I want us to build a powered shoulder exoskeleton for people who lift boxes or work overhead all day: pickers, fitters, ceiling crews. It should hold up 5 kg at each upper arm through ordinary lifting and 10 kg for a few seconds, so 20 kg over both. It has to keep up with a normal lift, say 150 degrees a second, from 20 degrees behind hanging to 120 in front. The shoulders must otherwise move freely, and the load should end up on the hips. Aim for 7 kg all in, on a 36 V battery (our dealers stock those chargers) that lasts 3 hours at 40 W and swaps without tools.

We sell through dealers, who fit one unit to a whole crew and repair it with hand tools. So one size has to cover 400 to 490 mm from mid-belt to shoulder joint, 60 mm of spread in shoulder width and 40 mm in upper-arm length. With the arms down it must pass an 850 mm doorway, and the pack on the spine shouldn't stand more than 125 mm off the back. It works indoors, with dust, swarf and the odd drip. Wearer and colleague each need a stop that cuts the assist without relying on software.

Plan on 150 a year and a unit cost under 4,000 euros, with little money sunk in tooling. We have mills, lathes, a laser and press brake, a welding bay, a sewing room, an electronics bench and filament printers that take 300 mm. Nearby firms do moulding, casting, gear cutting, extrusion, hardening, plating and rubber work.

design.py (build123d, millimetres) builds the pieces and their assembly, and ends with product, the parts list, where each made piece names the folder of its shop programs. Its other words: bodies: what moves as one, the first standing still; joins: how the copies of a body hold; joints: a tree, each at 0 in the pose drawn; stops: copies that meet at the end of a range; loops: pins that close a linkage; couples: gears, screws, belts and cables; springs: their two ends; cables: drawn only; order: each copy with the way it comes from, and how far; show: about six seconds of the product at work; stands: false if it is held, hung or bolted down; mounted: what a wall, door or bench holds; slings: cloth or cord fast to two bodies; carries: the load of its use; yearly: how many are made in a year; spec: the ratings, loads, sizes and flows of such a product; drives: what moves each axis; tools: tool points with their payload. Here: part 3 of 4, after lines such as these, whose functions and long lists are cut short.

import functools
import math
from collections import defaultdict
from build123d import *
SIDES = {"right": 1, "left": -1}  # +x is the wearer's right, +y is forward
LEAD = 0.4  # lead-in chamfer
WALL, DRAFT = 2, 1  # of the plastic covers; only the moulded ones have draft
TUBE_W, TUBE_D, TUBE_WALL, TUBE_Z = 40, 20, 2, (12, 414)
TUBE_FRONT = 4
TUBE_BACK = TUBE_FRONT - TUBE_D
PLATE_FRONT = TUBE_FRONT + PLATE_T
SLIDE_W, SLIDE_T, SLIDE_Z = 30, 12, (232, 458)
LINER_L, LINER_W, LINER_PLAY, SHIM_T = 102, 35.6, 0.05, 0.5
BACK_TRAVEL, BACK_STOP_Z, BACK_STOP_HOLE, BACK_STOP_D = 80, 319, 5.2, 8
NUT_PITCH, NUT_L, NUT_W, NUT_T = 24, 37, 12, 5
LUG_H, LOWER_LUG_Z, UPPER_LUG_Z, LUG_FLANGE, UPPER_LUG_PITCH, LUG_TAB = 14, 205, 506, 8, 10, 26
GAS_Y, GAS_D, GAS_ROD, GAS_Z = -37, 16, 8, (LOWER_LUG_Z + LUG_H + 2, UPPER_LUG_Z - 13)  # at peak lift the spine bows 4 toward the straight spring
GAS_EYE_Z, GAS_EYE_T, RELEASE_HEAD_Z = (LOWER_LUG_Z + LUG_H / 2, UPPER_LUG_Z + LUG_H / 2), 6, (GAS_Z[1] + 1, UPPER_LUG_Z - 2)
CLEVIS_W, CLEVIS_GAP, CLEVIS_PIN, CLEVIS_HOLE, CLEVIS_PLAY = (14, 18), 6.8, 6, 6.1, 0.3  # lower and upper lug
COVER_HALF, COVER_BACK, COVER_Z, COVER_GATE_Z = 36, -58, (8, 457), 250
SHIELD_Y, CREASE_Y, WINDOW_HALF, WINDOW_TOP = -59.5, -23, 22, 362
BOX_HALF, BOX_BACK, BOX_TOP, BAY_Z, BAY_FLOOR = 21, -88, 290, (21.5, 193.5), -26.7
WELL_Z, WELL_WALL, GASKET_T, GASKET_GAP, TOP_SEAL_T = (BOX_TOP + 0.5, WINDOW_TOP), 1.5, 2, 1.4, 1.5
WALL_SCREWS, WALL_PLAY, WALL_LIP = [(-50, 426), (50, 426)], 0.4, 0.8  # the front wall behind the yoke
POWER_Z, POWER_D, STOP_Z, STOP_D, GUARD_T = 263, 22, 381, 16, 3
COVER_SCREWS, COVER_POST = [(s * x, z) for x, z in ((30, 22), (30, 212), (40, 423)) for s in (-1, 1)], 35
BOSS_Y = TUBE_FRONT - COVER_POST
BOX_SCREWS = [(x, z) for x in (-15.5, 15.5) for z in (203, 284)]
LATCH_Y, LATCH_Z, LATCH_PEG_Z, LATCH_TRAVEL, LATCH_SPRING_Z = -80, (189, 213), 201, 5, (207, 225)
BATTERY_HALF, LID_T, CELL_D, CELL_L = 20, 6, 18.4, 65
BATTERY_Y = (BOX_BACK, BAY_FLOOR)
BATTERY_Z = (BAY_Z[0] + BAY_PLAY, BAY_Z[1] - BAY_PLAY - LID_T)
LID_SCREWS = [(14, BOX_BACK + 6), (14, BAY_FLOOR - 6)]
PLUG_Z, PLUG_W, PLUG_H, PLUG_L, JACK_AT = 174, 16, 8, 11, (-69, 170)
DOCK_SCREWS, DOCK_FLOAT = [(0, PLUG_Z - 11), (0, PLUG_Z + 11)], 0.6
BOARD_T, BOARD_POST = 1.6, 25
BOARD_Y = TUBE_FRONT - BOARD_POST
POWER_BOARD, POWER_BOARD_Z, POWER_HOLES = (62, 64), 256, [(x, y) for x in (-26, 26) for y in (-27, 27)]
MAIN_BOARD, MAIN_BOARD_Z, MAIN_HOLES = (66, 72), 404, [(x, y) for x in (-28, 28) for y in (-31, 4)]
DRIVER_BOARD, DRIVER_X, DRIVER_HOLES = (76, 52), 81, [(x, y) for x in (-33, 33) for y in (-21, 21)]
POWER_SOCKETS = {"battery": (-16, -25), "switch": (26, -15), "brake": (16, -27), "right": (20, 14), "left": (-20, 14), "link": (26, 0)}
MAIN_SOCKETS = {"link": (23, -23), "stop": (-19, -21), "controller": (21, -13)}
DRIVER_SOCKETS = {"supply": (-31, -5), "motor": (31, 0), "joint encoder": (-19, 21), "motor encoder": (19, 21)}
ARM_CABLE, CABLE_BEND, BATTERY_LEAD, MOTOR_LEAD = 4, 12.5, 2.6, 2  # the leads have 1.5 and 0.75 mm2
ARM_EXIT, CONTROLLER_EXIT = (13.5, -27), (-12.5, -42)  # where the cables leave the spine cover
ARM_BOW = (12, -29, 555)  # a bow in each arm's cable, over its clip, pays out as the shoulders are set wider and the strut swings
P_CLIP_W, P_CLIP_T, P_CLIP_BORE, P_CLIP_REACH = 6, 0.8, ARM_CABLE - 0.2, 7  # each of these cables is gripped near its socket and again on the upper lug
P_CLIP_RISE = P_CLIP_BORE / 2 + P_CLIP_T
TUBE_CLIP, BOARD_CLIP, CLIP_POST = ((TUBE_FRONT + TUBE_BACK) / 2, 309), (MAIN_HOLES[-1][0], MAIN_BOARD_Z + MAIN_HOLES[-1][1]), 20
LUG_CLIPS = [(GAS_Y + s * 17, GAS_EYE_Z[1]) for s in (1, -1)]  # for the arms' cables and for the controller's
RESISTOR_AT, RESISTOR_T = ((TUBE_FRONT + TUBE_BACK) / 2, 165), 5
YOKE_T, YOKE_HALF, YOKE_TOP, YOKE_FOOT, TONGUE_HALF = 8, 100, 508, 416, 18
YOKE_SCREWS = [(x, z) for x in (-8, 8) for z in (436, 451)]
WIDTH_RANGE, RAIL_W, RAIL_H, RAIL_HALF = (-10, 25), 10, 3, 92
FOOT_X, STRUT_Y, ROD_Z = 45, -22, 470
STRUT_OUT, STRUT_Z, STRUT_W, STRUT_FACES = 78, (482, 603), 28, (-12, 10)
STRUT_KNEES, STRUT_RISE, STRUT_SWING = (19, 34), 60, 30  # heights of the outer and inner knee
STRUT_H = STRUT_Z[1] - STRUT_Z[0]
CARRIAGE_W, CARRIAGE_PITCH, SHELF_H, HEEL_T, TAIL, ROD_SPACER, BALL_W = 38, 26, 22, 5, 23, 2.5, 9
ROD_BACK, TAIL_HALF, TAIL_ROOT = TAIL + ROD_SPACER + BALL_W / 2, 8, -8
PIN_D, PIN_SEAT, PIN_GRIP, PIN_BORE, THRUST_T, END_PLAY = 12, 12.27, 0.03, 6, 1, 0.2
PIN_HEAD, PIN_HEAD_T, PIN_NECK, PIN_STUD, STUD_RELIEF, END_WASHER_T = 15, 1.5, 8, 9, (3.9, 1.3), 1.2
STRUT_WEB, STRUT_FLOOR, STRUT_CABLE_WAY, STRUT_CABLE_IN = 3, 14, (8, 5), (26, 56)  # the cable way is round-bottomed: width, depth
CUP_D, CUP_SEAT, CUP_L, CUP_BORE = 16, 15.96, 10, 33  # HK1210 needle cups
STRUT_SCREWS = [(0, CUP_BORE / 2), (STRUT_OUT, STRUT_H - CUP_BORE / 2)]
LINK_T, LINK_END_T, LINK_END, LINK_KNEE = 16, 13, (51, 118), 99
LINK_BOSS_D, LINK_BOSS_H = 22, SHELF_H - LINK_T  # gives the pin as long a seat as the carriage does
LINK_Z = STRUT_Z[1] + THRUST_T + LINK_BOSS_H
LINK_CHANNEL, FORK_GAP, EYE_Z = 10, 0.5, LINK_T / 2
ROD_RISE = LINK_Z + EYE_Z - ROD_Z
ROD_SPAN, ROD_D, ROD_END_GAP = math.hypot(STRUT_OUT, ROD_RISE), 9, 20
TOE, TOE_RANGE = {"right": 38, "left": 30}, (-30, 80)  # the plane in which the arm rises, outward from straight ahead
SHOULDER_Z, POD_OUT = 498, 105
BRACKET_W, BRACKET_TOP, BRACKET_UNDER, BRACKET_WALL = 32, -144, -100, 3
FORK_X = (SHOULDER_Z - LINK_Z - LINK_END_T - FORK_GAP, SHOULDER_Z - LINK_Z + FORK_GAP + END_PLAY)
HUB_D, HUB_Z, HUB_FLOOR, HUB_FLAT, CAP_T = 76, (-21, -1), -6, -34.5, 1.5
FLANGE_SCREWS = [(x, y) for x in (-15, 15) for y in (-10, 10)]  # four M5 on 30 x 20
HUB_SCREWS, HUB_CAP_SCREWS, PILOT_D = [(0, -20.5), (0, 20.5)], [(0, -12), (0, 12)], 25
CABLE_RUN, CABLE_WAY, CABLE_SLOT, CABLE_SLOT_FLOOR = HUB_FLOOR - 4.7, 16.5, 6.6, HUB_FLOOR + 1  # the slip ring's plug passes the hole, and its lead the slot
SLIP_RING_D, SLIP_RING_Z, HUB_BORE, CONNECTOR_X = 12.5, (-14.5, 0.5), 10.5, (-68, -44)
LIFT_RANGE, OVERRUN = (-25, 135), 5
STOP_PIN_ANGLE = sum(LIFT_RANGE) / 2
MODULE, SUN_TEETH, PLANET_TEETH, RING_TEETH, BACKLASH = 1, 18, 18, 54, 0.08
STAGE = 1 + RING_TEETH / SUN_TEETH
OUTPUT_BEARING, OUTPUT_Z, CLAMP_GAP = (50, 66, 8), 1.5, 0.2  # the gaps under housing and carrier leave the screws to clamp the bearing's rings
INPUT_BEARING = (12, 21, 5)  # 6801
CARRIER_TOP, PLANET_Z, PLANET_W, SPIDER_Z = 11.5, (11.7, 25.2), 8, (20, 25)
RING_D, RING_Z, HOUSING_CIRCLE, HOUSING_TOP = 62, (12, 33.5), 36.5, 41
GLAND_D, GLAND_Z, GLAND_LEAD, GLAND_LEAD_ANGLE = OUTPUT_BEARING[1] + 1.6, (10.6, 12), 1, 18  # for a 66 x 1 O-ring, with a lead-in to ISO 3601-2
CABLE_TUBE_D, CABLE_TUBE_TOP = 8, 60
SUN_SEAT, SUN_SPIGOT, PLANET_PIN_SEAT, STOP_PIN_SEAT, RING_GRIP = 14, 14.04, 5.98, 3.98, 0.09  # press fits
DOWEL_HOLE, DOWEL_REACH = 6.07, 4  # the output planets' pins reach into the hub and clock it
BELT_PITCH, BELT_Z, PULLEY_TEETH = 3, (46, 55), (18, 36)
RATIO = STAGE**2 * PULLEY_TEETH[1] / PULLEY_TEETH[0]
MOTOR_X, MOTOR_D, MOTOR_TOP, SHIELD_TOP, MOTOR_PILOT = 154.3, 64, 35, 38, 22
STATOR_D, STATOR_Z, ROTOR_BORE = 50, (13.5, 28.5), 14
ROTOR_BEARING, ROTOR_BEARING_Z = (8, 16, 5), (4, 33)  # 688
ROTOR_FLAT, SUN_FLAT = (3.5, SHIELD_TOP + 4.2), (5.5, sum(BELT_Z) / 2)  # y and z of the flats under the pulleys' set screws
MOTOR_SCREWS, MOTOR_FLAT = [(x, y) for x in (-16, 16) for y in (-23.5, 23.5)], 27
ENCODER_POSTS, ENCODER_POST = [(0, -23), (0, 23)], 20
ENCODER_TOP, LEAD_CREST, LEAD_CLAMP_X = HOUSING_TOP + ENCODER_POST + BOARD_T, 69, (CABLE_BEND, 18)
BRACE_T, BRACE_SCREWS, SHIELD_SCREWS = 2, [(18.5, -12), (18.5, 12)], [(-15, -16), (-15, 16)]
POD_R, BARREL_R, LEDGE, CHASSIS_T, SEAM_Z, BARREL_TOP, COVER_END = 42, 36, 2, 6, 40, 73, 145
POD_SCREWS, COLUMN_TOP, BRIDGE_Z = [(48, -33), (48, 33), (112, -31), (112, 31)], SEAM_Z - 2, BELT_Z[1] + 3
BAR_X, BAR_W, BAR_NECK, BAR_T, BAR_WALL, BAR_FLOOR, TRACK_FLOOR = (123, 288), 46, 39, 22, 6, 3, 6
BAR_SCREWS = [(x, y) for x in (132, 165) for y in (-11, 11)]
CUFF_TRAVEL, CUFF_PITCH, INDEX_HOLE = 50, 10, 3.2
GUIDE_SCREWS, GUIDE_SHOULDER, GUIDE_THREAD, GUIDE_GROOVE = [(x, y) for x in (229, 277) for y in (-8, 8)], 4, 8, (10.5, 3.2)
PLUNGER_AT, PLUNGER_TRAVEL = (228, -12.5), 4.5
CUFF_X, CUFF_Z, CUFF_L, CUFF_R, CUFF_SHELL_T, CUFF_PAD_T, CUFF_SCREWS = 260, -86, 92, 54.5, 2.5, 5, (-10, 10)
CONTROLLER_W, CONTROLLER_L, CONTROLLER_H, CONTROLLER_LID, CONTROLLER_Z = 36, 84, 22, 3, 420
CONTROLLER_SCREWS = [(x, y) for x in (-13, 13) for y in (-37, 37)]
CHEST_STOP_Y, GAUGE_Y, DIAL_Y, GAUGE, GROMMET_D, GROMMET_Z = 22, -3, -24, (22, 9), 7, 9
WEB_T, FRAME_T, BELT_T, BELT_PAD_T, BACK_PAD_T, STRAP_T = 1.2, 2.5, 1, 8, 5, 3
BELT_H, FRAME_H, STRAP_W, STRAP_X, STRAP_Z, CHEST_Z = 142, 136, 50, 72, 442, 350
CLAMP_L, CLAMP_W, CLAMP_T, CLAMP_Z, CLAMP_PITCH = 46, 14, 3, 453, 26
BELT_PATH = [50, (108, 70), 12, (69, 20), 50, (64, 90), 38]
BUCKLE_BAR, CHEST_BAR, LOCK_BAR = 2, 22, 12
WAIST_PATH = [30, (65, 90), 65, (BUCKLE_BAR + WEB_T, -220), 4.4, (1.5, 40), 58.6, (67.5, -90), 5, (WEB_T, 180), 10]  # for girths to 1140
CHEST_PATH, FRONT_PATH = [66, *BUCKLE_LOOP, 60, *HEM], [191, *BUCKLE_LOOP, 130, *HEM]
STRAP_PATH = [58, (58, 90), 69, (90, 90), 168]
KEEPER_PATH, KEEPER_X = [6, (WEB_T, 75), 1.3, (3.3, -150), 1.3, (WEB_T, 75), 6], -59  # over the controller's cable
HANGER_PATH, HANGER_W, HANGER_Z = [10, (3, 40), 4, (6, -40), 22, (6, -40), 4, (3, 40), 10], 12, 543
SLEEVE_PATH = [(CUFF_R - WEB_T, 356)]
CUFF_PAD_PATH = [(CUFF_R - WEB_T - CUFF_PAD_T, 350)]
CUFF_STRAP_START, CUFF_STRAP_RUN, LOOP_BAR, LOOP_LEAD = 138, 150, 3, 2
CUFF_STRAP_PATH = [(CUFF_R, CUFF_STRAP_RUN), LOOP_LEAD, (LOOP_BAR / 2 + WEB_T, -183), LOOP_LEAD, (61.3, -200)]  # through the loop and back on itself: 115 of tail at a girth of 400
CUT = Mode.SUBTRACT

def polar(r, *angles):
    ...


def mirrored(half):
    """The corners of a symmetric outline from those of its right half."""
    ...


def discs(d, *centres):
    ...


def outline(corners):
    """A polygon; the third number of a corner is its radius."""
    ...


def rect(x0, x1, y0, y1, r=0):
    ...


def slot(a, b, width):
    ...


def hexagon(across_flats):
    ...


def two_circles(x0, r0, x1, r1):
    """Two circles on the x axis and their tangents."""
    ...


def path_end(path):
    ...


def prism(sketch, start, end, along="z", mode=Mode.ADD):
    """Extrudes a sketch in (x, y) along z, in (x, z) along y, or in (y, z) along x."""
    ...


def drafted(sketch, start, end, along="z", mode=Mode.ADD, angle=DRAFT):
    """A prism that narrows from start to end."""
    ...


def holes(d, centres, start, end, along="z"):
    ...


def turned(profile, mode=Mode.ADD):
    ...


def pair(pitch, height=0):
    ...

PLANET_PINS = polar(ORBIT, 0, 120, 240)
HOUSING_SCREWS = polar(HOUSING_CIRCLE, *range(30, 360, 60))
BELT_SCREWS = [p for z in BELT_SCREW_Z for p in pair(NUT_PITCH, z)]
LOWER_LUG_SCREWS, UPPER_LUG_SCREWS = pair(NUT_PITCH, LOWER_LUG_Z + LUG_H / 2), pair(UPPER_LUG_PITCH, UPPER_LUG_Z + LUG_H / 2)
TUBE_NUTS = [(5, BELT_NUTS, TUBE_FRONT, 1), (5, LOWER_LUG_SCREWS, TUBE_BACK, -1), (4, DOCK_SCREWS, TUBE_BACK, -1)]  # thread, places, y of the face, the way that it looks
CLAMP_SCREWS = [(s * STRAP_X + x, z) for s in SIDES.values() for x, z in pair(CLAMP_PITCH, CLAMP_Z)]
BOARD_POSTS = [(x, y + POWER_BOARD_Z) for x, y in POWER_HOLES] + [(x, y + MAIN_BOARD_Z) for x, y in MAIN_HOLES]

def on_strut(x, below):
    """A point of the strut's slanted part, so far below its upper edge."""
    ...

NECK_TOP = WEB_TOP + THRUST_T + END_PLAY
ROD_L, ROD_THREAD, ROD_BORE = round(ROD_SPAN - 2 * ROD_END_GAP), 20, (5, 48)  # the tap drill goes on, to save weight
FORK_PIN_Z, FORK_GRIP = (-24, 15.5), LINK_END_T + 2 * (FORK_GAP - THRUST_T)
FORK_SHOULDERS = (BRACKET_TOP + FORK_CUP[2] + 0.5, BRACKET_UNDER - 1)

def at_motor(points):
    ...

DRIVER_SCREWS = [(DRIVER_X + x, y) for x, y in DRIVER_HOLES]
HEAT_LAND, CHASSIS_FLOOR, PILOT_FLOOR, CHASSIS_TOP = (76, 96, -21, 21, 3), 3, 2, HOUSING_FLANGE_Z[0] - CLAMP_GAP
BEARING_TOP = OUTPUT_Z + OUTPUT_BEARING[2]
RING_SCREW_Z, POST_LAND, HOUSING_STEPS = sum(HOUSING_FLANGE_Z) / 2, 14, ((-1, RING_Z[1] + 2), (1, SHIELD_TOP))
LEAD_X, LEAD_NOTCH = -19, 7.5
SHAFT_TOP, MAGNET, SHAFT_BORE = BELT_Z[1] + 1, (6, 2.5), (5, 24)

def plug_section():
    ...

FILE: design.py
def make_dock_socket():
    """Its back lies on the spine tube, where it floats on two shoulder screws."""
    back = BAY_FLOOR - TUBE_BACK
    with BuildPart() as socket:
        prism(plug_section(), back, -0.2)
        prism(rect(-6, 6, -17, 17, 3), back, back + GUIDE_SHOULDER - 0.1)
        holes(5 + 2 * DOCK_FLOAT, [(x, z - PLUG_Z) for x, z in DOCK_SCREWS], back, 0)
        prism(discs(2, *pair(5)), -1, 5)
        drafted(discs(2, *pair(5)), 5, 6, angle=30)
    return socket.part


def make_charge_jack():
    with BuildPart() as jack:
        turned([(0, -13), (6.5, -13), (6.5, -8), (8, -8), (8, 0), (10, 0), (10, 2), (5.6, 2), (5.6, -7), (0, -7)])
    return jack.part


def make_stator():
    foot, top = STATOR_Z
    with BuildPart() as stator:
        turned([(31, foot), (33, foot), (33, foot - 3.5, 1), (47, foot - 3.5, 1), (47, foot), (STATOR_D, foot, 0.3), (STATOR_D, top), (47, top), (47, top + 3.5, 1), (33, top + 3.5, 1), (33, top), (31, top)])
    return stator.part


def make_rotor():
    with BuildPart() as rotor:
        turned([(ROTOR_BORE, STATOR_Z[0], 0.3), (30, STATOR_Z[0]), (30, STATOR_Z[1]), (ROTOR_BORE, STATOR_Z[1], 0.3)])
    return rotor.part


def pulley_radius(teeth):
    return teeth * BELT_PITCH / (2 * math.pi) - 0.38


def make_pulley(teeth, bore, hub, foot, screw_z):
    d, (low, high) = 2 * pulley_radius(teeth), BELT_Z
    with BuildPart() as pulley:
        turned([(bore, foot), (hub, foot), (hub, low - 1), (d + 4, low - 1), (d + 4, low - 0.2), (d, low - 0.2), (d, high + 0.2), (d + 4, high + 0.2), (d + 4, high + 1), (bore, high + 1)])
        holes(1.8, polar(d / 2 - 0.3, *[k * 360 / teeth for k in range(teeth)]), low - 0.2, high + 0.2)
        holes(3, [(0, screw_z)], 0, d, "y")
    return pulley.part


def make_drive_belt():
    small, large = map(pulley_radius, PULLEY_TEETH)
    with BuildPart() as belt:
        prism(two_circles(0, large + 1.2, MOTOR_X, small + 1.2) - two_circles(0, large, MOTOR_X, small), *BELT_Z)
    return belt.part


def make_encoder(bore):
    """A board on two posts, its sensor underneath and its socket on top."""
    with BuildPart() as encoder:
        prism(rect(-10, 10, -27, 27, 5), 0, BOARD_T)
        prism(rect(-2, 2, bore * 0.8 - 2, bore * 0.8 + 2), -1, 0)
        prism(rect(4, 10, 4 if bore else -4, 12 if bore else 4), BOARD_T, BOARD_T + 3.4)
        holes(3.2, ENCODER_POSTS, 0, BOARD_T)
        if bore:
            holes(bore, [(0, 0)], 0, BOARD_T)
    return encoder.part


def make_thermal_pad():
    with BuildPart() as pad:
        prism(rect(*HEAT_LAND), CHASSIS_T - 1, CHASSIS_T)
    return pad.part


def make_cable_clip():
    with BuildPart() as clip:
        prism(rect(-7, 7, -5, 5, 1), 0, 1.2)
        prism(outline(mirrored([(3.5, 0), (3.5, 8.5, 3)])) - discs(ARM_CABLE + 0.3, (0, 5)) - rect(-1.2, 1.2, 5, 9), -3, 3, "y")
    return clip.part


def make_slip_ring_stator():
    foot, top = SLIP_RING_Z
    with BuildPart() as stator:
        turned([(0, foot), (SLIP_RING_D, foot, LEAD), (SLIP_RING_D, top, LEAD), (5.1, top), (5.1, top - 2), (7.1, top - 2), (7.1, foot + 2), (0, foot + 2)])
    return stator.part


def make_slip_ring_rotor():
    foot, top = SLIP_RING_Z
    with BuildPart() as rotor:
        turned([(0, foot + 2.05), (7, foot + 2.05), (7, top - 2.05), (5, top - 2.05), (5, top + 5), (0, top + 5)])
    return rotor.part


def make_arm_connector():
    """Plug and socket, latched together."""
    with BuildPart() as connector:
        prism(rect(*CONNECTOR_X, -5, 5), CABLE_RUN - 5.5, CABLE_RUN + 5.5)
    return connector.part


def make_connector_clip():
    middle, floor = sum(CONNECTOR_X) / 2, HUB_Z[1] - BRACKET_WALL
    with BuildPart() as clip:
        prism(rect(middle - 8, middle + 8, -9, 9, 1), CABLE_RUN + 5.5, floor)
        for s in (-1, 1):
            prism(rect(middle - 5, middle + 5, s * 5, s * 6.2), CABLE_RUN - 5.5, floor)
    return clip.part


def make_plunger_body():
    with BuildPart() as body:
        prism(discs(6), -BAR_WALL, 0)
        prism(hexagon(8), 0, 6)
        holes(3.05, [(0, 0)], -BAR_WALL, 6)
        holes(4.5, [(0, 0)], -1, PLUNGER_TRAVEL + 0.5)
    return body.part


def make_plunger_pin():
    with BuildPart() as pin:
        turned([(0, -BAR_WALL - 4), (3, -BAR_WALL - 4, 0.5), (3, -0.5), (4.4, -0.5), (4.4, 0.5), (3, 0.5), (3, 6), (7, 6), (10, 9), (10, 11, 0.6), (0, 11)])
    return pin.part


WAIST_START = path_end(BELT_PATH[:5]) * Pos(-WAIST_PATH[0], -BELT_T)
WAIST_BAR = (WAIST_START * path_end(WAIST_PATH[:3]) * Pos(0, -BUCKLE_BAR - WEB_T)).position


def webbing_grip(bar, s, width):
    """A buckle's end: the webbing turns round the bar, and the nose pinches its tail on the loaded run."""
    half = width / 2 + 0.5
    prism(rect(s * (bar - 6), s * (bar + 10), -half, half), -4.5, 4.5, mode=CUT)
    prism(discs(2 * BUCKLE_BAR, (s * bar, 0)), -half, half, "y")
    prism(rect(s * (bar + 7), s * (bar + 10), -half, half), WEB_T - BUCKLE_BAR, 4.5)


def make_buckle(bar, width):
    """Side-release buckle, shut, adjustable at both ends."""
    half = width / 2 + 4
    with BuildPart() as buckle:
        prism(rect(-bar - 10, bar + 10, -half, half, 3), -BUCKLE_BAR - WEB_T, 4.5)
        prism(rect(9 - bar, bar - 9, -half, half), -1.7, 3, mode=CUT)
        for s in (-1, 1):
            webbing_grip(bar, s, width)
            prism(slot((-4, s * half), (4, s * half), 8), -4.5, 4.5, mode=CUT)
            prism(rect(8 - bar, 7, s * (half - 4), s * (half - 1)), -1.4, 2.7)  # prong
    return buckle.part


def make_strap_loop():
    """About the arm's axis, with its bar on +x; its tab is sewn to the sleeve."""
    half, bar = STRAP_W / 2 + 0.5, (CUFF_R + WEB_T + LOOP_BAR / 2, LOOP_LEAD)
    with BuildPart() as loop:
        revolve(Rot(0, 0, 8) * (Plane.XZ * rect(CUFF_R, CUFF_R + 2, -half - 4, half + 4)), Axis.Z, 22)
        prism(discs(LOOP_BAR, bar), -half, half)
        for s in (-1, 1):
            prism(slot(bar, polar(CUFF_R + 2.1, 12)[0], 4), s * half, s * (half + 4))
    return loop.part


def make_ladder_lock():
    """Origin in line with its bar, at the shoulder strap's end; +x points down."""
    half, face = STRAP_W / 4 + 3.5, -BUCKLE_BAR
    with BuildPart() as lock:
        prism(rect(0, LOCK_BAR + 10, -half, half, 2), -BUCKLE_BAR - WEB_T, 4.5)
        prism(rect(-16, 3, -half, half, 2), face, face + 1.5)  # sewing tab
        webbing_grip(LOCK_BAR, 1, STRAP_W / 2)
    return lock.part


# Assembly: each function fits its pieces in their order
# Threads in metal are set with threadlocker, which also seals the output carrier's holes; no join says so

PLACES, BODIES = defaultdict(list), defaultdict(list, spine=[])
JOINS, JOINTS, STOPS, LOOPS, COUPLES, DRIVES, TOOLS, CABLES, SLINGS, ORDER = ([] for _ in range(10))
X, Y, Z = Vector(1, 0, 0), Vector(0, 1, 0), Vector(0, 0, 1)
HERE, OVER = Location(), Rot(180, 0, 0)


def facing(way, *points):
    """Places whose z points that way, with x kept where it can be."""
    return [Plane(p, x_dir=Y if way.X else X, z_dir=way).location for p in points]


def handed(point, s):
    x, y, z = point
    return s * x, y, z


def at_z(z, points):
    return [(x, y, z) for x, y in points]


def at_y(y, points):
    return [(x, y, z) for x, z in points]

class Bench:
    """A sub-assembly: its steps, the body that its pieces move with, and the frame that their places are given in."""

    def __init__(self, body, frame=HERE, steps=None):
        self.body, self.frame, self.steps = body, frame, [] if steps is None else steps

    def point(self, *p):
        return [round(v, 3) for v in (self.frame * Pos(*p)).position]

    def way(self, way):
        return [round(v, 6) for v in (self.frame * Pos(way)).position - self.frame.position]

    def copy(self, piece, place, body=None):
        PLACES[piece].append(self.frame * place)
        BODIES[body or self.body].append(name := f"{piece}-{len(PLACES[piece])}")
        return name

    def step(self, names, way, travel, **words):
        self.steps.append({"put": names, **({"from": self.way(way), "travel": travel} if way else {}), **words})

    def fit(self, piece, places=HERE, way=None, travel=40, body=None, join=None, **words):
        names = [self.copy(piece, place, body) for place in (places if isinstance(places, list) else [places])]
        self.step(names, way, travel, **words)
        JOINS.extend([name, *join] for name in names if join)
        return names[0]

    def bearing(self, piece, place, way, inner_body, outer_body, housing=None, travel=40):
        rings = [self.copy(f"{piece} inner ring", place, inner_body), self.copy(f"{piece} outer ring", place, outer_body)]
        self.step(rings, way, travel)
        if housing:
            JOINS.append([rings[1], housing, "press"])
        return rings

    def mount(self, name, group, way, travel=60):
        self.steps.append({"group": name, "steps": group.steps})
        self.step([f"@{name}"], way, travel)

    def joint(self, name, kind, on, moves, at, axis, **words):
        JOINTS.append({"name": name, "type": kind, "on": on, "moves": moves, "at": self.point(*at), "axis": self.way(axis), **words})

    def route(self, *points):
        return [[self.body, self.point(*p), self.way(Vector(way).normalized())] for p, way in points]


def stops(joint, values, *between):
    STOPS.extend({"joint": joint, "at": value, "between": list(between)} for value in values)


def cable(d, through, finish="black rubber"):
    CABLES.append({"d": d, "finish": finish, "through": through})


TURNED = Rot(0, 0, 180)
P_CLIPS = {  # place, screw, body
    **{f"{side} tube": (facing(X * s, (s * TUBE_W / 2, *TUBE_CLIP))[0], "Button screw M3x5", "spine") for side, s in SIDES.items()},
    **{f"{side} lug": (facing(X * s, (s * CLEVIS_W[1] / 2, *LUG_CLIPS[0]))[0] * TURNED, "Button screw M3x8", "yoke") for side, s in SIDES.items()},
    "controller post": (facing(-Y, *at_y(BOARD_Y - BOARD_T - CLIP_POST, [BOARD_CLIP]))[0] * TURNED, "Button screw M3x8", "spine"),
    "controller lug": (facing(-X, (-CLEVIS_W[1] / 2, *LUG_CLIPS[1]))[0], "Button screw M3x8", "yoke"),
}


def gripped(name):
    """A cable's way up through a P-clip."""
    place, _, body = P_CLIPS[name]
    eye = (place * Pos(P_CLIP_REACH, 0, P_CLIP_RISE)).position
    return Bench(body).route(*[(eye + Z * s * P_CLIP_W / 2, Z) for s in (-1, 1)])


def fit_gas_spring(back, tube):
    """Its eyes hang on pins with play, so that it takes no bending from the spine."""
    back.fit("Lower lug", Pos(0, 0, LOWER_LUG_Z), -Y)
    back.fit("Cap screw M5x20", facing(-Y, *at_y(TUBE_BACK - LUG_FLANGE, LOWER_LUG_SCREWS)), -Y)
    gas, housing = Bench("spine"), Bench("spine")
    spring = [gas.copy("Gas spring body", Pos(0, GAS_Y)), gas.copy("Gas spring rod", Pos(0, GAS_Y), "yoke")]
    gas.step(spring, None, 0)
    roof = Pos(0, TUBE_FRONT + 3, COVER_Z[1]) * Rot(DRAFT, 0, 0) * Pos(0, -TUBE_FRONT - 3)
    gas.fit("Top seal", roof, -Z, 270, join=(spring[0], "press"))
    gas.fit("Well collar", Pos(0, GAS_Y, WELL_Z[1] + WELL_WALL), -Z, 170, join=(spring[0], "press"))
    well = housing.fit("Spring well")
    housing.fit("Well collar", Pos(0, GAS_Y, WELL_Z[0]), -Y, join=(spring[0], "press"))
    housing.fit("Well gasket", HERE, -Y, join=(well, "glue"))
    gas.mount("well", housing, -Z, 170)
    back.mount("gas spring", gas, -Y)
    JOINS.append([well, tube, "glue"])
    back.fit("Upper lug", Pos(0, 0, UPPER_LUG_Z), Z, body="yoke")
    back.fit("Countersunk screw M4x16", facing(Y, *at_y(YOKE_T, UPPER_LUG_SCREWS)), Y, body="yoke")
    for end, width, z, body in zip(("Lower", "Upper"), CLEVIS_W, GAS_EYE_Z, ("spine", "yoke")):
        back.fit(f"{end} clevis pin", facing(X, (width / 2, GAS_Y, z)), X, 25, body=body)
        back.fit("E-clip", facing(-X, (-width / 2 - CLEVIS_PLAY, GAS_Y, z)), -Y, 15, body=body)
    return spring


def build_back():
    back = Bench("spine", steps=ORDER)
    tube = back.fit("Spine tube")
    for d, centres, face, way in TUBE_NUTS:
        back.fit(f"Rivet nut M{d}", facing(Y * way, *at_y(face, centres)), Y * way, join=(tube, "stake"))
    back.fit("Dock socket", facing(-Y, (0, BAY_FLOOR, PLUG_Z)), -Y)
    back.fit("Guide screw", facing(-Y, *at_y(TUBE_BACK - GUIDE_SHOULDER, DOCK_SCREWS)), -Y)
    back.fit("Brake resistor", facing(X, (TUBE_W / 2, *RESISTOR_AT)), X)
    back.fit("Button screw M3x8", facing(X, (TUBE_W / 2 + RESISTOR_T, *RESISTOR_AT)), X)
    slide = Bench("yoke")
    slide.fit("Spine slide")
    for angle, way in ((0, Y), (180, -Y)):
        for piece in ("Slide liner", "Liner shim"):
            slide.fit(piece, Pos(0, -SLIDE_T / 2, BACK_STOP_Z) * Rot(0, 0, angle), way, body="spine")
    spacer = slide.fit("Stop spacer", facing(Y, (0, -SLIDE_T / 2, BACK_STOP_Z)), Y, body="spine")
    back.mount("slide", slide, Z, 200)
    plate = Bench("spine")
    plate.fit("Spine plate")
    plate.fit("Board standoff", facing(-Y, *at_y(TUBE_FRONT, BOARD_POSTS)), -Y)
    plate.fit("Button screw M3x6", facing(Y, *at_y(PLATE_FRONT, BOARD_POSTS)), Y)
    back.mount("plate", plate, Y)
    back.fit("Button screw M5x30", facing(Y, (0, PLATE_FRONT, BACK_STOP_Z)), Y)
    back.fit("Lock nut M5", facing(-Y, (0, TUBE_BACK, BACK_STOP_Z)), -Y)
    wall = back.fit("Front wall", HERE, -Y)
    back.fit("Tapping screw 2.9x13", facing(Y, *at_y(PLATE_FRONT, WALL_SCREWS)), Y)
    back.fit("Wall gasket", HERE, -Y, join=(wall, "glue"))
    back.fit("Yoke", HERE, Y, body="yoke")
    back.fit("Countersunk screw M5x20", facing(Y, *at_y(YOKE_T, YOKE_SCREWS)), Y, body="yoke")
    back.fit("Power board", facing(-Y, (0, BOARD_Y, POWER_BOARD_Z)), -Y)
    back.fit("Main board", facing(-Y, (0, BOARD_Y, MAIN_BOARD_Z)), -Y)
    back.fit("Button screw M3x6", facing(-Y, *at_y(BOARD_Y - BOARD_T, [post for post in BOARD_POSTS if post != BOARD_CLIP])), -Y)
    back.fit("Clip standoff", facing(-Y, *at_y(BOARD_Y - BOARD_T, [BOARD_CLIP])), -Y)
    spring = fit_gas_spring(back, tube)
    for place, screw, body in P_CLIPS.values():
        clip = Bench(body, place, ORDER)
        clip.fit("P-clip", HERE, Z, 20)
        clip.fit(screw, Pos(0, 0, 2 * P_CLIP_T), Z, 20)
    back.joint("back length", "slide", "spine", "yoke", (0, -SLIDE_T / 2, TUBE_Z[1] - LINER_L / 2), Z, range=[0, BACK_TRAVEL], holds_by=spring)
    stops("back length", (0, BACK_TRAVEL), "Spine slide-1", spacer)


def build_cover():
    back, cover, box = Bench("spine", steps=ORDER), Bench("spine"), Bench("spine")
    shell = cover.fit("Spine cover")
    cover.fit("Insert", facing(Y, *at_y(BOSS_Y, COVER_SCREWS)), Y, join=(shell, "press"))  # knurled and melted in
    cover.fit("Cover standoff", facing(Y, *at_y(BOSS_Y, COVER_SCREWS)), Y, 50)
    cover.fit("Stop guard", facing(-Y, (0, SHIELD_Y, STOP_Z)), -Y)
    cover.fit("Stop button", facing(-Y, (0, SHIELD_Y - GUARD_T, STOP_Z)), -Y)
    cover.fit("Stop button nut", facing(Y, (0, COVER_BACK + WALL, STOP_Z)), Y, 70)
    case = box.fit("Switch box")
    box.fit("Power button", facing(-Y, (0, BOX_BACK, POWER_Z)), -Y)
    box.fit("Power button nut", facing(Y, (0, BOX_BACK + WALL, POWER_Z)), Y)
    box.fit("Latch spring", Pos(0, LATCH_Y, LATCH_SPRING_Z[0]), -Z)
    box.fit("Latch bolt", Pos(0, LATCH_Y), -Z, body="latch")
    knob = box.fit("Latch knob", Pos(0, BOX_BACK, LATCH_PEG_Z), -Y, body="latch")
    box.fit("Tapping screw 2.2x13", facing(-Y, (0, BOX_BACK - 3, LATCH_PEG_Z)), -Y, body="latch")
    cover.mount("switch box", box, -Y)
    cover.fit("Tapping screw 2.9x13", facing(Y, *at_y(COVER_BACK + WALL, BOX_SCREWS)), Y, 70)
    back.mount("spine cover", cover, -Y, 80)
    back.fit("Button screw M3x6", facing(Y, *at_y(PLATE_FRONT, COVER_SCREWS)), Y)
    back.joint("battery latch", "slide", "spine", "latch", (0, LATCH_Y, LATCH_PEG_Z), Z, range=[0, LATCH_TRAVEL])
    stops("battery latch", (0, LATCH_TRAVEL), knob, case)


def build_battery():
    back, battery, (foot, top) = Bench("spine", steps=ORDER), Bench("battery"), BATTERY_Z
    case = battery.fit("Battery case")
    battery.fit("Cell pack", Pos(0, sum(BATTERY_Y) / 2, foot + WALL), Z, 180, join=(case, "glue"))
    battery.fit("Battery plug", facing(Y, (0, BAY_FLOOR, PLUG_Z)), path=[[0, -12, 0], [0, 0, 30]])
    battery.fit("Charge jack", facing(X, (BATTERY_HALF, *JACK_AT)), X)
    battery.fit("Charge jack nut", facing(-X, (BATTERY_HALF - WALL, *JACK_AT)), path=[[-14, 0, 0], [0, 0, 30]])
    battery.fit("Battery lid", Pos(0, 0, top), Z)
    battery.fit("Tapping screw 2.9x13", facing(Z, *at_z(top + LID_T - 3, LID_SCREWS)), Z)
    back.steps.append({"group": "battery", "steps": battery.steps})
    back.step(["@battery"], -Y, 80, aside={name: [0, 0, LATCH_TRAVEL] for name in BODIES["latch"]})
    back.joint("battery", "slide", "spine", "battery", (0, BAY_FLOOR, PLUG_Z), -Y, range=[0, 70], comes_out=True, after={"battery latch": LATCH_TRAVEL})


def fit_pivot_nut(bench, way, head_z):
    for piece, height in (("Neck washer", NECK_TOP - THRUST_T), ("End washer", NECK_TOP), ("Lock nut M5", NECK_TOP + END_WASHER_T)):
        bench.fit(piece, facing(way, Z * head_z + way * height), way)


def build_linkage(side, s):
    """Carriage, strut, level link and tie rod."""
    carriage, strut, link, rod = (f"{side} {part}" for part in ("carriage", "strut", "link", "rod"))
    foot = Bench(carriage, Pos(s * FOOT_X, STRUT_Y, ROD_Z), ORDER)
    block = Bench(carriage, foot.frame)
    shelf = block.fit("Carriage")
    block.fit("Strut pin", Pos(0, 0, -SHELF_H / 2), -Z, 70, join=(shelf, "press"))
    foot.mount(carriage, block, -Y)
    foot.fit("Nut plate", facing(Y, (0, YOKE_T - NUT_T - 0.5 - STRUT_Y, 0)), Y)
    clamps = [foot.fit("Cap screw M5x30", facing(-Y, (s * x, -STRUT_Y - 22.5, 0)), -Y, 70) for x, _ in pair(CARRIAGE_PITCH)]
    foot.joint(f"{side} width", "slide", "yoke", carriage, (0, -STRUT_Y, 0), X * s, range=list(WIDTH_RANGE), holds_by=[shelf, "Yoke-1"])
    for clamp, end in zip(clamps, WIDTH_RANGE):
        stops(f"{side} width", [end], clamp, "Yoke-1")

    arm = Bench(strut, Pos(s * FOOT_X, STRUT_Y, STRUT_Z[0]))
    plate = arm.fit(f"Strut {side}")
    for depth in (CUP_BORE - CUP_L, 0):
        arm.fit("Strut needle cup", Pos(0, 0, depth), -Z, join=(plate, "press"))
        arm.fit("Strut needle cup", Pos(s * STRUT_OUT, 0, STRUT_H - CUP_L - depth), Z, join=(plate, "press"))
    foot.fit("Thrust washer", Pos(0, 0, SHELF_H / 2), Z)
    foot.mount(strut, arm, Z)
    fit_pivot_nut(foot, Z, -SHELF_H / 2)
    top = Bench(link, Pos(s * (FOOT_X + STRUT_OUT), STRUT_Y, LINK_Z))
    lever = top.fit(f"Link {side}")
    top.fit("Strut pin", Pos(0, 0, LINK_T) * OVER, Z, 70, join=(lever, "press"))
    top.fit("Cable clip", Pos(0, 60, LINK_CHANNEL) * OVER, -Z, join=(lever, "glue"))
    top.fit("Thrust washer", Pos(0, 0, -LINK_BOSS_H - THRUST_T), -Z)
    foot.mount(link, top, Z)
    fit_pivot_nut(Bench(link, top.frame, ORDER), -Z, LINK_T)

    eyes = [Vector(0, -ROD_BACK, 0), Vector(s * STRUT_OUT, -ROD_BACK, ROD_RISE)]
    along = (eyes[1] - eyes[0]).normalized()
    tie = Bench(rod, foot.frame)
    tie.fit("Tie rod", Plane(eyes[0] + along * (ROD_SPAN - ROD_L) / 2, z_dir=along).location)
    for eye, way, body in zip(eyes, (along, -along), (carriage, link)):
        place = Plane(eye, x_dir=way, z_dir=-Y).location
        end = Bench(rod, foot.frame)
        end.step([end.copy("Rod end", place), end.copy("Rod end ball", place, body)], None, 0)
        end.fit("Thin nut M6", Plane(eye + way * (ROD_SPAN - ROD_L) / 2, x_dir=Y.cross(way), z_dir=-way).location, way, 25)
        tie.mount(f"{body} rod end", end, -way, 30)
        foot.fit("Rod spacer", facing(Y, eye + Y * BALL_W / 2), -Y, body=body)
    foot.mount(rod, tie, -Y)
    for eye, body in zip(eyes, (carriage, link)):
        foot.fit("Rod spacer", facing(-Y, eye - Y * BALL_W / 2), -Y, body=body)  # the strut's stops ask 13.5 degrees of tilt
        foot.fit("Eye screw", facing(-Y, eye - Y * (BALL_W / 2 + ROD_SPACER)), -Y, body=body)  # its shoulder stays off the seat's floor, so the head clamps the ball
    foot.joint(f"{side} strut swing", "hinge", carriage, strut, (0, 0, SHELF_H), Z * s, range=[-STRUT_SWING, STRUT_SWING], holds_by="hand")  # follows the wearer's shoulder
    top.joint(f"{side} link pivot", "hinge", strut, link, (0, 0, -LINK_BOSS_H - CUP_BORE / 2), Z * -s, range=[-STRUT_SWING, STRUT_SWING])
    foot.joint(f"{side} rod eye", "ball", carriage, rod, eyes[0], along)
    LOOPS.append({"between": [rod, link], "type": "ball", "at": foot.point(*eyes[1])})
    stops(f"{side} strut swing", (-STRUT_SWING, STRUT_SWING), plate, shelf)
    return arm, top


def build_motor(side, frame):
    pod, rotor = f"{side} pod", f"{side} rotor"
    motor, shaft, shield = Bench(pod, frame), Bench(rotor, frame), Bench(pod, frame)
    housing = motor.fit("Motor housing")
    motor.fit("Wave washer", Pos(0, 0, ROTOR_BEARING_Z[0]) * OVER, Z)
    stator = motor.fit("Stator", HERE, Z, join=(housing, "glue"))
    spindle = shaft.fit("Rotor shaft")
    magnets = shaft.fit("Rotor", HERE, Z, 50, join=(spindle, "glue"))
    shaft.fit("Motor magnet", Pos(0, 0, SHAFT_TOP - MAGNET[1]), Z, join=(spindle, "glue"))
    lower, _ = shaft.bearing("Rotor bearing", Pos(0, 0, ROTOR_BEARING_Z[0]), -Z, rotor, pod)
    motor.mount(rotor, shaft, Z)
    upper, _ = shield.bearing("Rotor bearing", Pos(0, 0, ROTOR_BEARING_Z[1]), -Z, rotor, pod, shield.fit("End shield"))
    motor.mount(f"{side} end shield", shield, Z)
    motor.fit("Cover standoff", facing(Z, *at_z(SHIELD_TOP, MOTOR_SCREWS)), Z)
    pulley = motor.fit("Motor pulley", HERE, Z, body=rotor)
    motor.fit("Set screw M3x4", facing(Y, (0, ROTOR_FLAT[0] + 4, ROTOR_FLAT[1])), Y, body=rotor)
    JOINS.extend([ring, spindle, "press"] for ring in (lower, upper))
    return motor, [stator, magnets], pulley


def fit_planets(drive, side, stage, carrier, axis):
    names = []
    for k, (x, y) in enumerate(PLANET_PINS, 1):
        name, z = f"{side} {('output', 'input')[stage]} planet {k}", PLANET_Z[stage]
        planet = Bench(name, drive.frame * Pos(x, y, z) * Rot(0, 0, 180 / PLANET_TEETH))
        gear = planet.fit("Planet")
        planet.fit("Planet needle cup", HERE, -Z, join=(gear, "press"))
        drive.mount(name, planet, Z)
        drive.joint(name, "hinge", carrier, name, (x, y, z + PLANET_W / 2), axis)
        names.append((name, gear))
    return names


def build_drive(side, s, frame):
    """Chassis, reducer, hub, motor and electronics. The output carrier stands still with the bracket, and the pod turns round it."""
    pod, bracket, middle, fast, rotor, lift = (f"{side} {part}" for part in ("pod", "bracket", "input carrier", "input sun", "rotor", "lift"))
    drive, output, spider, case, axis = Bench(pod, frame), Bench(bracket, frame), Bench(middle, frame), Bench(pod, frame), Z * s
    drive.joint(lift, "hinge", bracket, pod, (0, 0, BEARING_TOP / 2), axis, range=list(LIFT_RANGE))
    drive.joint(middle, "hinge", bracket, middle, (0, 0, SPIDER_Z[0]), axis)
    drive.joint(fast, "hinge", pod, fast, (0, 0, HOUSING_TOP), axis)
    drive.joint(rotor, "hinge", pod, rotor, (MOTOR_X, 0, STATOR_Z[1]), axis)

    chassis = drive.fit("Pod chassis")
    drive.fit("Stop pin", Pos(*polar(HOUSING_CIRCLE, -s * STOP_PIN_ANGLE)[0], HUB_Z[1] - 2.5), -Z, join=(chassis, "press"))
    carrier = output.fit("Output carrier")
    output.fit("Output planet pin", facing(Z, *at_z(OUTPUT_Z - DOWEL_REACH, PLANET_PINS)), Z, join=(carrier, "press"))
    tube = output.fit("Cable tube", HERE, -Z, 70, join=(carrier, "press"))
    output.bearing("Output bearing", Pos(0, 0, OUTPUT_Z), -Z, bracket, pod)
    drive.mount(f"{side} output carrier", output, Z)
    slow_planets = fit_planets(drive, side, 0, bracket, axis)
    plate = spider.fit("Input carrier")
    slow_sun = spider.fit("Output sun", HERE, -Z, join=(plate, "press"))
    spider.fit("Input planet pin", facing(Z, *at_z(SPIDER_Z[0] + 0.5, PLANET_PINS)), Z, join=(plate, "press"))
    drive.mount(middle, spider, Z)
    fast_planets = fit_planets(drive, side, 1, middle, axis)
    housing = case.fit("Reducer housing")
    inner_rings = [case.bearing("Input bearing", Pos(0, 0, RING_Z[1] + k * INPUT_BEARING[2]), -Z, fast, pod, housing)[0] for k in (1, 0)]
    ring = case.fit("Ring gear", HERE, -Z, join=(housing, "press"))
    case.fit("Set screw M3x6", facing(X, ((RING_D + RING_GRIP) / 2 + 6, 0, RING_SCREW_Z)), X)
    fast_sun = case.fit("Input sun", HERE, -Z, 60, body=fast)
    JOINS.extend([inner, fast_sun, "press"] for inner in inner_rings)
    large_pulley = case.fit("Reducer pulley", HERE, Z, body=fast)
    case.fit("Set screw M3x6", facing(Y, (0, SUN_FLAT[0] + 6, SUN_FLAT[1])), Y, body=fast)
    case.fit("Housing seal", Pos(0, 0, sum(GLAND_Z) / 2), -Z)  # greased, it rides in on the spigot
    drive.mount(f"{side} reducer housing", case, Z)
    drive.fit("Countersunk screw M3x18", facing(-Z, *at_z(0, HOUSING_SCREWS)), -Z)
    hub = drive.fit("Hub", HERE, -Z, body=bracket)
    drive.fit("Cap screw M4x16", facing(-Z, *at_z(HUB_FLOOR, HUB_SCREWS)), -Z, body=bracket)
    slip_ring = [drive.copy("Slip ring stator", HERE, bracket), drive.copy("Slip ring rotor", HERE)]
    drive.step(slip_ring, -Z, 40)
    JOINS.append([slip_ring[0], hub, "glue"])

    motor, windings, small_pulley = build_motor(side, frame * Pos(MOTOR_X, 0))
    drive.mount(f"{side} motor", motor, Z)
    drive.fit("Button screw M3x12", facing(-Z, *at_z(0, at_motor(MOTOR_SCREWS))), -Z)
    drive.fit("Thermal pad", HERE, Z, join=(chassis, "glue"))
    drive.fit("Driver board", Pos(DRIVER_X, 0, CHASSIS_T), Z)
    drive.fit("Button screw M3x6", facing(Z, *at_z(CHASSIS_T + BOARD_T, DRIVER_SCREWS)), Z)
    drive.fit("Belt brace", Pos(0, 0, SHIELD_TOP), path=[drive.way(X * 6), drive.way(Z * 50)])
    belt = drive.fit("Drive belt", in_place="wound")  # endless: looped on with the motor slid in, then tensioned
    drive.fit("Button screw M3x6", facing(Z, *at_z(SHIELD_TOP + BRACE_T, BRACE_SCREWS + at_motor(SHIELD_SCREWS))), Z)
    drive.fit("Joint magnet", Pos(0, 0, CABLE_TUBE_TOP - 3.5), Z, body=bracket, join=(tube, "glue"))
    drive.fit("Encoder standoff", facing(Z, *at_z(HOUSING_TOP, ENCODER_POSTS), *at_z(SHIELD_TOP, at_motor(ENCODER_POSTS))), Z)
    drive.fit("Joint encoder", Pos(0, 0, HOUSING_TOP + ENCODER_POST), Z)
    drive.fit("Motor encoder", Pos(MOTOR_X, 0, SHIELD_TOP + ENCODER_POST) * Rot(0, 0, 180), Z)
    drive.fit("Lead clamp", HERE, Z)
    drive.fit("Button screw M3x8", facing(Z, *at_z(ENCODER_TOP + WALL, ENCODER_POSTS[:1])), Z)
    drive.fit("Button screw M3x6", facing(Z, *at_z(ENCODER_TOP, ENCODER_POSTS[1:]), *at_z(SHIELD_TOP + ENCODER_POST + BOARD_T, at_motor(ENCODER_POSTS))), Z)

    def mesh(follows, driver, ratio, *between):
        COUPLES.append({"follows": follows, "drive": driver, "ratio": ratio, "between": list(between)})

    spin = RING_TEETH / PLANET_TEETH
    for name, gear in slow_planets:
        mesh(name, lift, spin, gear, ring)
    mesh(middle, slow_planets[0][0], -PLANET_TEETH / SUN_TEETH, slow_sun, slow_planets[0][1])
    for name, gear in fast_planets:
        mesh(name, lift, spin * STAGE, gear, ring)
    mesh(fast, fast_planets[0][0], -STAGE / spin, fast_sun, fast_planets[0][1])
    COUPLES.append({"follows": rotor, "drive": fast, "between": [small_pulley, large_pulley], "belt": belt})
    # 0.54 N m rated through 32:1 at 87%; the driver limits the peak to 1 N m at the motor
    DRIVES.append({"joint": lift, "by": windings, "rated": round(0.54 * RATIO * 0.87), "peak": round(1.0 * RATIO * 0.87), "speed": 180, "brake": False})
    return drive


def build_pod_covers(side, pod):
    pod.fit("Pod shell", HERE, Z, 90)
    pod.fit("Motor cap", Pos(MOTOR_X, 0, BARREL_TOP), Z)
    pod.fit("Button screw M3x6", facing(Z, *at_z(BARREL_TOP + CAP_T, at_motor(MOTOR_SCREWS))), Z)
    cover = Bench(pod.body, pod.frame)
    panel = cover.fit("Pod cover")
    cover.fit("Insert", facing(-Z, *at_z(COLUMN_TOP, POD_SCREWS)), -Z, join=(panel, "press"))  # knurled and melted in
    pod.mount(f"{side} pod cover", cover, Z)
    pod.fit("Countersunk screw M3x45", facing(-Z, *at_z(0, POD_SCREWS)), -Z, 50)


def build_cuff(side, s, pod):
    cuff, latch = f"{side} cuff", f"{side} cuff latch"
    bar = pod.fit("Arm bar", HERE, -Z)
    pod.fit("Countersunk screw M4x8", facing(-Z, *at_z(-BAR_FLOOR, BAR_SCREWS)), -Z)
    slide = Bench(cuff, pod.frame)
    block = slide.fit("Cuff slide")
    arm = Bench(cuff, pod.frame * Plane((CUFF_X, 0, CUFF_Z), x_dir=Z, z_dir=X * s).location, slide.steps)
    shell = arm.fit("Cuff shell", HERE, -X)
    arm.fit("Countersunk screw M4x20", facing(-X, *[(CUFF_R + 0.2, 0, z) for z in CUFF_SCREWS]), -X)

    def wrapped(path, start):
        return Rot(0, 0, start + 90) * Pos(0, -path[0][0])

    sleeve = arm.fit("Cuff sleeve", wrapped(SLEEVE_PATH, 242), Z, 110, join=(shell, "glue"))
    arm.fit("Cuff pad", wrapped(CUFF_PAD_PATH, 245), Z, 110, join=(sleeve, "sew"))
    arm.fit("Strap loop", Rot(0, 0, CUFF_STRAP_START + CUFF_STRAP_RUN), Z, 110, join=(sleeve, "sew"))
    arm.fit("Cuff strap", wrapped(CUFF_STRAP_PATH, CUFF_STRAP_START), join=(sleeve, "sew"), in_place="threaded")  # one end; the other shuts with hook and loop
    pod.mount(cuff, slide, -Z)
    pod.fit("Nylon washer M5", facing(Z, *at_z(-GUIDE_GROOVE[1], GUIDE_SCREWS)), Z, body=cuff)
    pod.fit("Guide screw", facing(Z, *at_z(GUIDE_SHOULDER - TRACK_FLOOR - 0.1, GUIDE_SCREWS)), Z, body=cuff)
    rear = Y * -s
    place = facing(rear, (PLUNGER_AT[0], -s * BAR_W / 2, PLUNGER_AT[1]))[0]
    body, pin = pod.copy("Plunger body", place), pod.copy("Plunger pin", place, latch)
    pod.step([body, pin], rear, 20)
    pod.joint(latch, "slide", pod.body, latch, place.position, rear, range=[0, PLUNGER_TRAVEL], holds_by=[body, pin])
    pod.joint(cuff, "slide", pod.body, cuff, (CUFF_X, 0, PLUNGER_AT[1]), -X, range=[0, CUFF_TRAVEL], after={latch: PLUNGER_TRAVEL}, holds_by=[pin, block])
    stops(cuff, (0, CUFF_TRAVEL), block, bar)
    TOOLS.append({"on": shell, "at": arm.point(0, 0, 0), "payload_kg": 5})  # the lasting lift under the wearer's arm; twice that for seconds


def build_arm(side, s):
    strut, link = build_linkage(side, s)
    pivot = link.point(s * LINK_END[0], LINK_END[1], SHOULDER_Z - LINK_Z)
    frame = Pos(*pivot) * Rot(0, 0, 90 - s * (90 + TOE[side])) * Pos(POD_OUT, 0) * Rot(0, 90, 0)
    bracket, swing = Bench(f"{side} bracket", frame, ORDER), f"{side} shoulder swing"
    cheeks = Bench(bracket.body, frame)
    fork = cheeks.fit("Bracket")
    clip = cheeks.fit("Connector clip", HERE, -Z, 25, join=(fork, "glue"))
    cheeks.fit("Strut needle cup", facing(-X, (FORK_SHOULDERS[1], 0, -POD_OUT)), -X, 50, join=(fork, "press"))
    ends = [limit - TOE[side] for limit in TOE_RANGE]
    bracket.joint(swing, "hinge", link.body, bracket.body, (sum(FORK_X) / 2, 0, -POD_OUT), X * s, range=ends, holds_by="hand")  # follows the wearer's arm
    stops(swing, ends, fork, f"Link {side}-1")
    eye = FORK_X[0] + THRUST_T
    for x, way in ((eye, -X), (eye + FORK_GRIP, X)):
        bracket.fit("Fork washer", facing(way, (x, 0, -POD_OUT)), way, body=link.body)
    bracket.mount(bracket.body, cheeks, Z)
    bracket.fit("Fork pin", facing(-X, (eye, 0, -POD_OUT)), -X, 50, body=link.body, join=(f"Link {side}-1", "press"))
    bracket.fit("Fork needle cup", facing(-X, (FORK_SHOULDERS[0], 0, -POD_OUT)), -X, join=(fork, "press"))

    pod = build_drive(side, s, frame)  # closed and tested on the bench; it hangs on four screws and one plug
    build_pod_covers(side, pod)
    build_cuff(side, s, pod)
    bracket.mount(pod.body, pod, Z)
    bracket.fit("Cap screw M5x25", facing(-Z, *at_z(HUB_Z[0] + 5.5, FLANGE_SCREWS)), -Z)
    bracket.fit("Arm connector", HERE, -Z, 25, join=(clip, "clamp"))
    wire_arm(side, s, strut, link, bracket, pod)
    strut.steps = ORDER
    strut.fit("Strut cover", Pos(0, STRUT_FACES[0] - 0.5) * Rot(0, 0, 90 - 90 * s), X * s, 110)
    strut.fit("Button screw M3x5", facing(-Y, *[(s * x, STRUT_FACES[0] - 1, z) for x, z in STRUT_SCREWS]), -Y)
    bracket.fit("Hub cap", Pos(0, 0, HUB_Z[0] - CAP_T), -Z)
    bracket.fit("Button screw M3x8", facing(-Z, *at_z(HUB_Z[0] - CAP_T, HUB_CAP_SCREWS)), -Z)


def build_controller(frame):
    """Stop, assist level and charge gauge, where either hand reaches them with the arms up or down."""
    box, panel, top = Bench("yoke", frame), Bench("yoke", frame), CONTROLLER_H + CONTROLLER_LID
    case = box.fit("Controller case")
    box.fit("Cable grommet", facing(Y, (0, CONTROLLER_L / 2, GROMMET_Z)), Y, join=(case, "press"))
    lid = panel.fit("Controller lid", Pos(0, 0, CONTROLLER_H))
    panel.fit("Chest stop button", Pos(0, CHEST_STOP_Y, top), Z)
    panel.fit("Stop button nut", facing(-Z, (0, CHEST_STOP_Y, CONTROLLER_H)), -Z)
    dial = panel.fit("Assist dial", Pos(0, DIAL_Y, CONTROLLER_H), -Z)
    panel.fit("Assist dial nut", Pos(0, DIAL_Y, top), Z)
    panel.fit("Assist knob", Pos(0, DIAL_Y, top + 3.5), Z, join=(dial, "press"))
    panel.fit("Charge gauge", Pos(0, GAUGE_Y, top), Z, join=(lid, "glue"))
    box.mount("controller panel", panel, Z)
    box.fit("Tapping screw 2.9x13", facing(Z, *at_z(top, CONTROLLER_SCREWS)), Z)
    return box, case

def build_harness():
    """Belt and vest are sewn up before they go on; the front straps are threaded last."""
    back, frame_y = Bench("spine", steps=ORDER), PLATE_FRONT + FRAME_T
    waist = Bench("spine", Pos(0, frame_y + BELT_T, BELT_H / 2))
    belt = waist.fit("Belt")
    waist.fit("Lumbar frame", Pos(0, -BELT_T), -Y, join=(belt, "sew"))
    waist.fit("Belt pad", Pos(0, BELT_PAD_T), Z, 150, join=(belt, "glue"))
    closure = Bench("spine", waist.frame)
    buckle = closure.fit("Waist buckle", facing(Y, (0, WAIST_BAR.Y, 0)))
    straps = [closure.fit("Waist strap", Rot(0, 90 - 90 * s, 0) * WAIST_START, join=(buckle, "clamp"), in_place="threaded") for s in SIDES.values()]
    waist.mount("waist closure", closure, Z, 100)
    JOINS.extend([strap, belt, "sew"] for strap in straps)
    back.mount("belt", waist, Y)
    back.fit("Washer M5", facing(Y, *at_y(frame_y, BELT_SCREWS)), Y)
    back.fit("Button screw M5x16", facing(Y, *at_y(frame_y + 1, BELT_SCREWS)), Y)

    # the vest rises with the yoke; its straps' ends are tied down to the belt
    vest, closure, shoulders, locks = Bench("yoke"), Bench("yoke"), {}, {}
    cushion = vest.fit("Back pad")
    hanger = Plane((-path_end(HANGER_PATH).position.X / 2, YOKE_T + STRAP_T - WEB_T, HANGER_Z), x_dir=X, z_dir=-Z).location
    vest.fit("Hang loop", hanger, -Y, join=(cushion, "sew"))
    root = Plane((0, YOKE_T + STRAP_T, STRAP_Z), x_dir=Z, z_dir=-X).location
    crest, tip = ((root * path_end(path) * Pos(0, -STRAP_T)).position for path in ([*STRAP_PATH[:2], STRAP_PATH[2] / 2], STRAP_PATH))
    buckle = closure.fit("Chest buckle", facing(Y, (0, tip.Y + WEB_T + BUCKLE_BAR, CHEST_Z)))
    for side, s in SIDES.items():
        shoulders[side] = strap = vest.fit("Shoulder strap", Pos(s * STRAP_X, 0) * root, -Y, join=(cushion, "sew"))
        SLINGS.append([strap, "yoke", "spine"])
        locks[side] = vest.fit("Ladder lock", Plane(tip + (s * STRAP_X, BUCKLE_BAR), x_dir=-Z, z_dir=Y).location, -Z, body="spine", join=(strap, "sew"))
        start = Plane((s * (CHEST_BAR + CHEST_PATH[0]), tip.Y + WEB_T, CHEST_Z), x_dir=X * -s, z_dir=Z * -s).location
        JOINS.append([closure.fit("Chest strap", start, join=(buckle, "clamp"), in_place="threaded"), strap, "sew"])
    vest.mount("chest closure", closure, Y)
    controller, case = build_controller(Plane((-STRAP_X, tip.Y, CONTROLLER_Z), x_dir=-X, z_dir=Y).location)
    vest.mount("controller", controller, Y)
    JOINS.append([case, shoulders["left"], "sew"])
    keeper = Plane(crest + (KEEPER_X - path_end(KEEPER_PATH).position.X / 2, 0, WEB_T), x_dir=X, z_dir=-Y).location
    vest.fit("Cable keeper", keeper, Z, join=(shoulders["left"], "sew"))
    wire_controller(controller, crest)
    back.mount("vest", vest, Z, 260)
    back.fit("Strap clamp", facing(Y, *at_y(YOKE_T + STRAP_T, pair(2 * STRAP_X, CLAMP_Z))), Y, body="yoke")
    back.fit("Countersunk screw M4x12", facing(Y, *at_y(YOKE_T + STRAP_T + CLAMP_T, CLAMP_SCREWS)), Y, body="yoke")
    for side, s in SIDES.items():
        start = Plane(tip + (s * STRAP_X, 0, -LOCK_BAR - FRONT_PATH[0]), x_dir=Z, z_dir=-X).location
        JOINS.append([back.fit("Front strap", start, join=(belt, "sew"), in_place="threaded"), locks[side], "clamp"])


def socket(sockets, name, height, above=9):
    """The mouth of a socket on a board in the spine."""
    x, z = sockets[name]
    return x, BOARD_Y - BOARD_T - above, height + z


def driver_socket(name, above):
    x, y = DRIVER_SOCKETS[name]
    return DRIVER_X + x, y, CHASSIS_T + BOARD_T + above


def wire_arm(side, s, strut, link, bracket, pod):
    """The arm's cable is laid into open channels, from the power board to the connector in the bracket; a slip ring takes it into the pod."""
    back, y, bend = Bench("spine"), LINK_END[1], CABLE_BEND
    (way_in, height), way_out, (bow_x, bow_y, bow_z) = STRUT_CABLE_IN, on_strut(47, 18), ARM_BOW
    # a loop beside the well pays out as the back is made longer
    lead = [((25.8, -44.5, 281.5), Z), ((25.8, -32, 293.7), Y), ((25.6, -14, 293.7), Y)]
    loop = [((30.2, 1.5, 352), Z), ((30.2, -10.7, 364.2), -Y), ((30.2, -22.9, 352), -Z), ((30.2, -22.9, 304), -Z), ((30.2, -35.1, 291.8), -Y), ((30.2, -47.3, 304), Z),
            ((30.2, -47.3, 350), Z), ((34.2, -35, 404), Z), ((*ARM_EXIT, 452), Z)]
    lead, loop = (back.route(*[(handed(p, s), handed(way, s)) for p, way in run]) for run in (lead, loop))
    cable(ARM_CABLE, back.route((socket(POWER_SOCKETS, side, POWER_BOARD_Z), -Y)) + lead + gripped(f"{side} tube") + loop + gripped(f"{side} lug")
          + Bench("yoke").route(((s * bow_x, bow_y, bow_z - bend), Z), ((s * (bow_x + bend), bow_y, bow_z), X * s))
          + strut.route(((s * 10, -9.5, height), X * s), ((s * way_in, -9.5, height), X * s), ((s * way_out[0], 3, way_out[1]), (s * 0.53, 0.74, 0.41)), ((s * 75, 19, 105), Z))
          + link.route(((0, 42, 5), Y), ((0, 76, 5), Y), ((s * 15, 103, 2), (s, 0.45, -0.35)), ((s * 37, y - 5, -14.6), (s, 0.37, 0)))
          + bracket.route(((BRACKET_UNDER + 2.6, 0, 15 - POD_OUT), Z), ((-106, 0, -58), Z), ((CONNECTOR_X[0], 0, CABLE_RUN), X)))
    cable(ARM_CABLE, bracket.route(((CONNECTOR_X[1], 0, CABLE_RUN), X), ((-SLIP_RING_D / 2, 0, CABLE_RUN), X)))
    cable(ARM_CABLE, pod.route(((0, 0, SLIP_RING_Z[1] + 5), Z), ((0, 0, LEAD_CREST - bend), Z), *[((end, 0, LEAD_CREST), X) for end in LEAD_CLAMP_X], ((50, -4, 45), -Z), (driver_socket("supply", 8), -Z)))
    leads, plug = Vector(MOTOR_X + LEAD_X, 0, STATOR_Z[1] + 3.5), Vector(driver_socket("motor", 9))
    for k, colour in ((-1, "red rubber"), (0, "yellow rubber"), (1, "blue rubber")):
        start, end = leads + Y * 2.2 * k, plug + Y * 3 * k
        cable(MOTOR_LEAD, pod.route((start, Z), (start + Z * 5, Z), ((124, 2.6 * k, 48), -X), (end + Z * 20, -Z), (end, -Z)), colour)
    for k in (-1, 1):  # thermistor
        start, end = leads + (-3, k), plug + Y * 6 * k
        cable(1, pod.route((start, Z), (start + Z * 3, Z), ((123, 4 * k, 43), (-1, 0.25 * k, 0)), (end + Z * 16, -Z), (end, -Z)), "white rubber")
    cable(2.5, pod.route(((MOTOR_X - 10, 0, 61.3), -X), ((120, 3, 54), (-1, 0, -0.2)), ((93, 5, 38), -Z), (driver_socket("motor encoder", 4), -Z)), "grey rubber")
    cable(2.5, pod.route(((10, 8, 64.3), X), ((57, 8, 38), -Z), (driver_socket("joint encoder", 4), -Z)), "grey rubber")


def wire_controller(controller, crest):
    """Between its two clips, an S behind the gas spring holds 100 of slack for the back's adjustment."""
    back, yoke, (x, y), over = Bench("spine"), Bench("yoke"), CONTROLLER_EXIT, crest.Z + 2.3
    split = ((0, CONTROLLER_L / 2 - 4, GROMMET_Z), -Y)
    cable(ARM_CABLE, back.route((socket(MAIN_SOCKETS, "controller", MAIN_BOARD_Z, 7), -Y)) + gripped("controller post")
          + back.route(((21, -45.3, 432), Z), ((8.8, -49.5, 444.2), -X), ((-3.4, -50.5, 432), -Z), ((-3.4, -50.5, 410), -Z), ((-15.6, -49.5, 397.8), -X), ((-27.6, -47, 410), Z), ((x, y, 452), Z))
          + gripped("controller lug") + yoke.route(((-5, -18, 538), Y), ((-34, 4, 532), -X), ((-53, 16, 536), (-0.25, 0.6, 0.75)), *[((KEEPER_X, crest.Y + end, over), Y) for end in (-34, 34)])
          + controller.route(((-6, 114, -24), (0.05, -0.7, 0.7)), ((0, CONTROLLER_L / 2 + 6, GROMMET_Z), -Y), split))
    gauge, dial = [((GAUGE[0] / 2 - 2, GAUGE_Y + GAUGE[1] / 2, 16), -Y)], [((-6, -14, GROMMET_Z - 1), -Y), ((-3, DIAL_Y, CONTROLLER_H - 7), Z)]
    cable(1.5, controller.route(split, ((0, CHEST_STOP_Y + 7.5, GROMMET_Z), -Y)), "grey rubber")
    for s, end in ((1, gauge), (-1, dial)):  # the cores that go on past the stop button
        cable(1.5, controller.route(split, ((s * 10, CHEST_STOP_Y, GROMMET_Z), -Y), *end), "grey rubber")
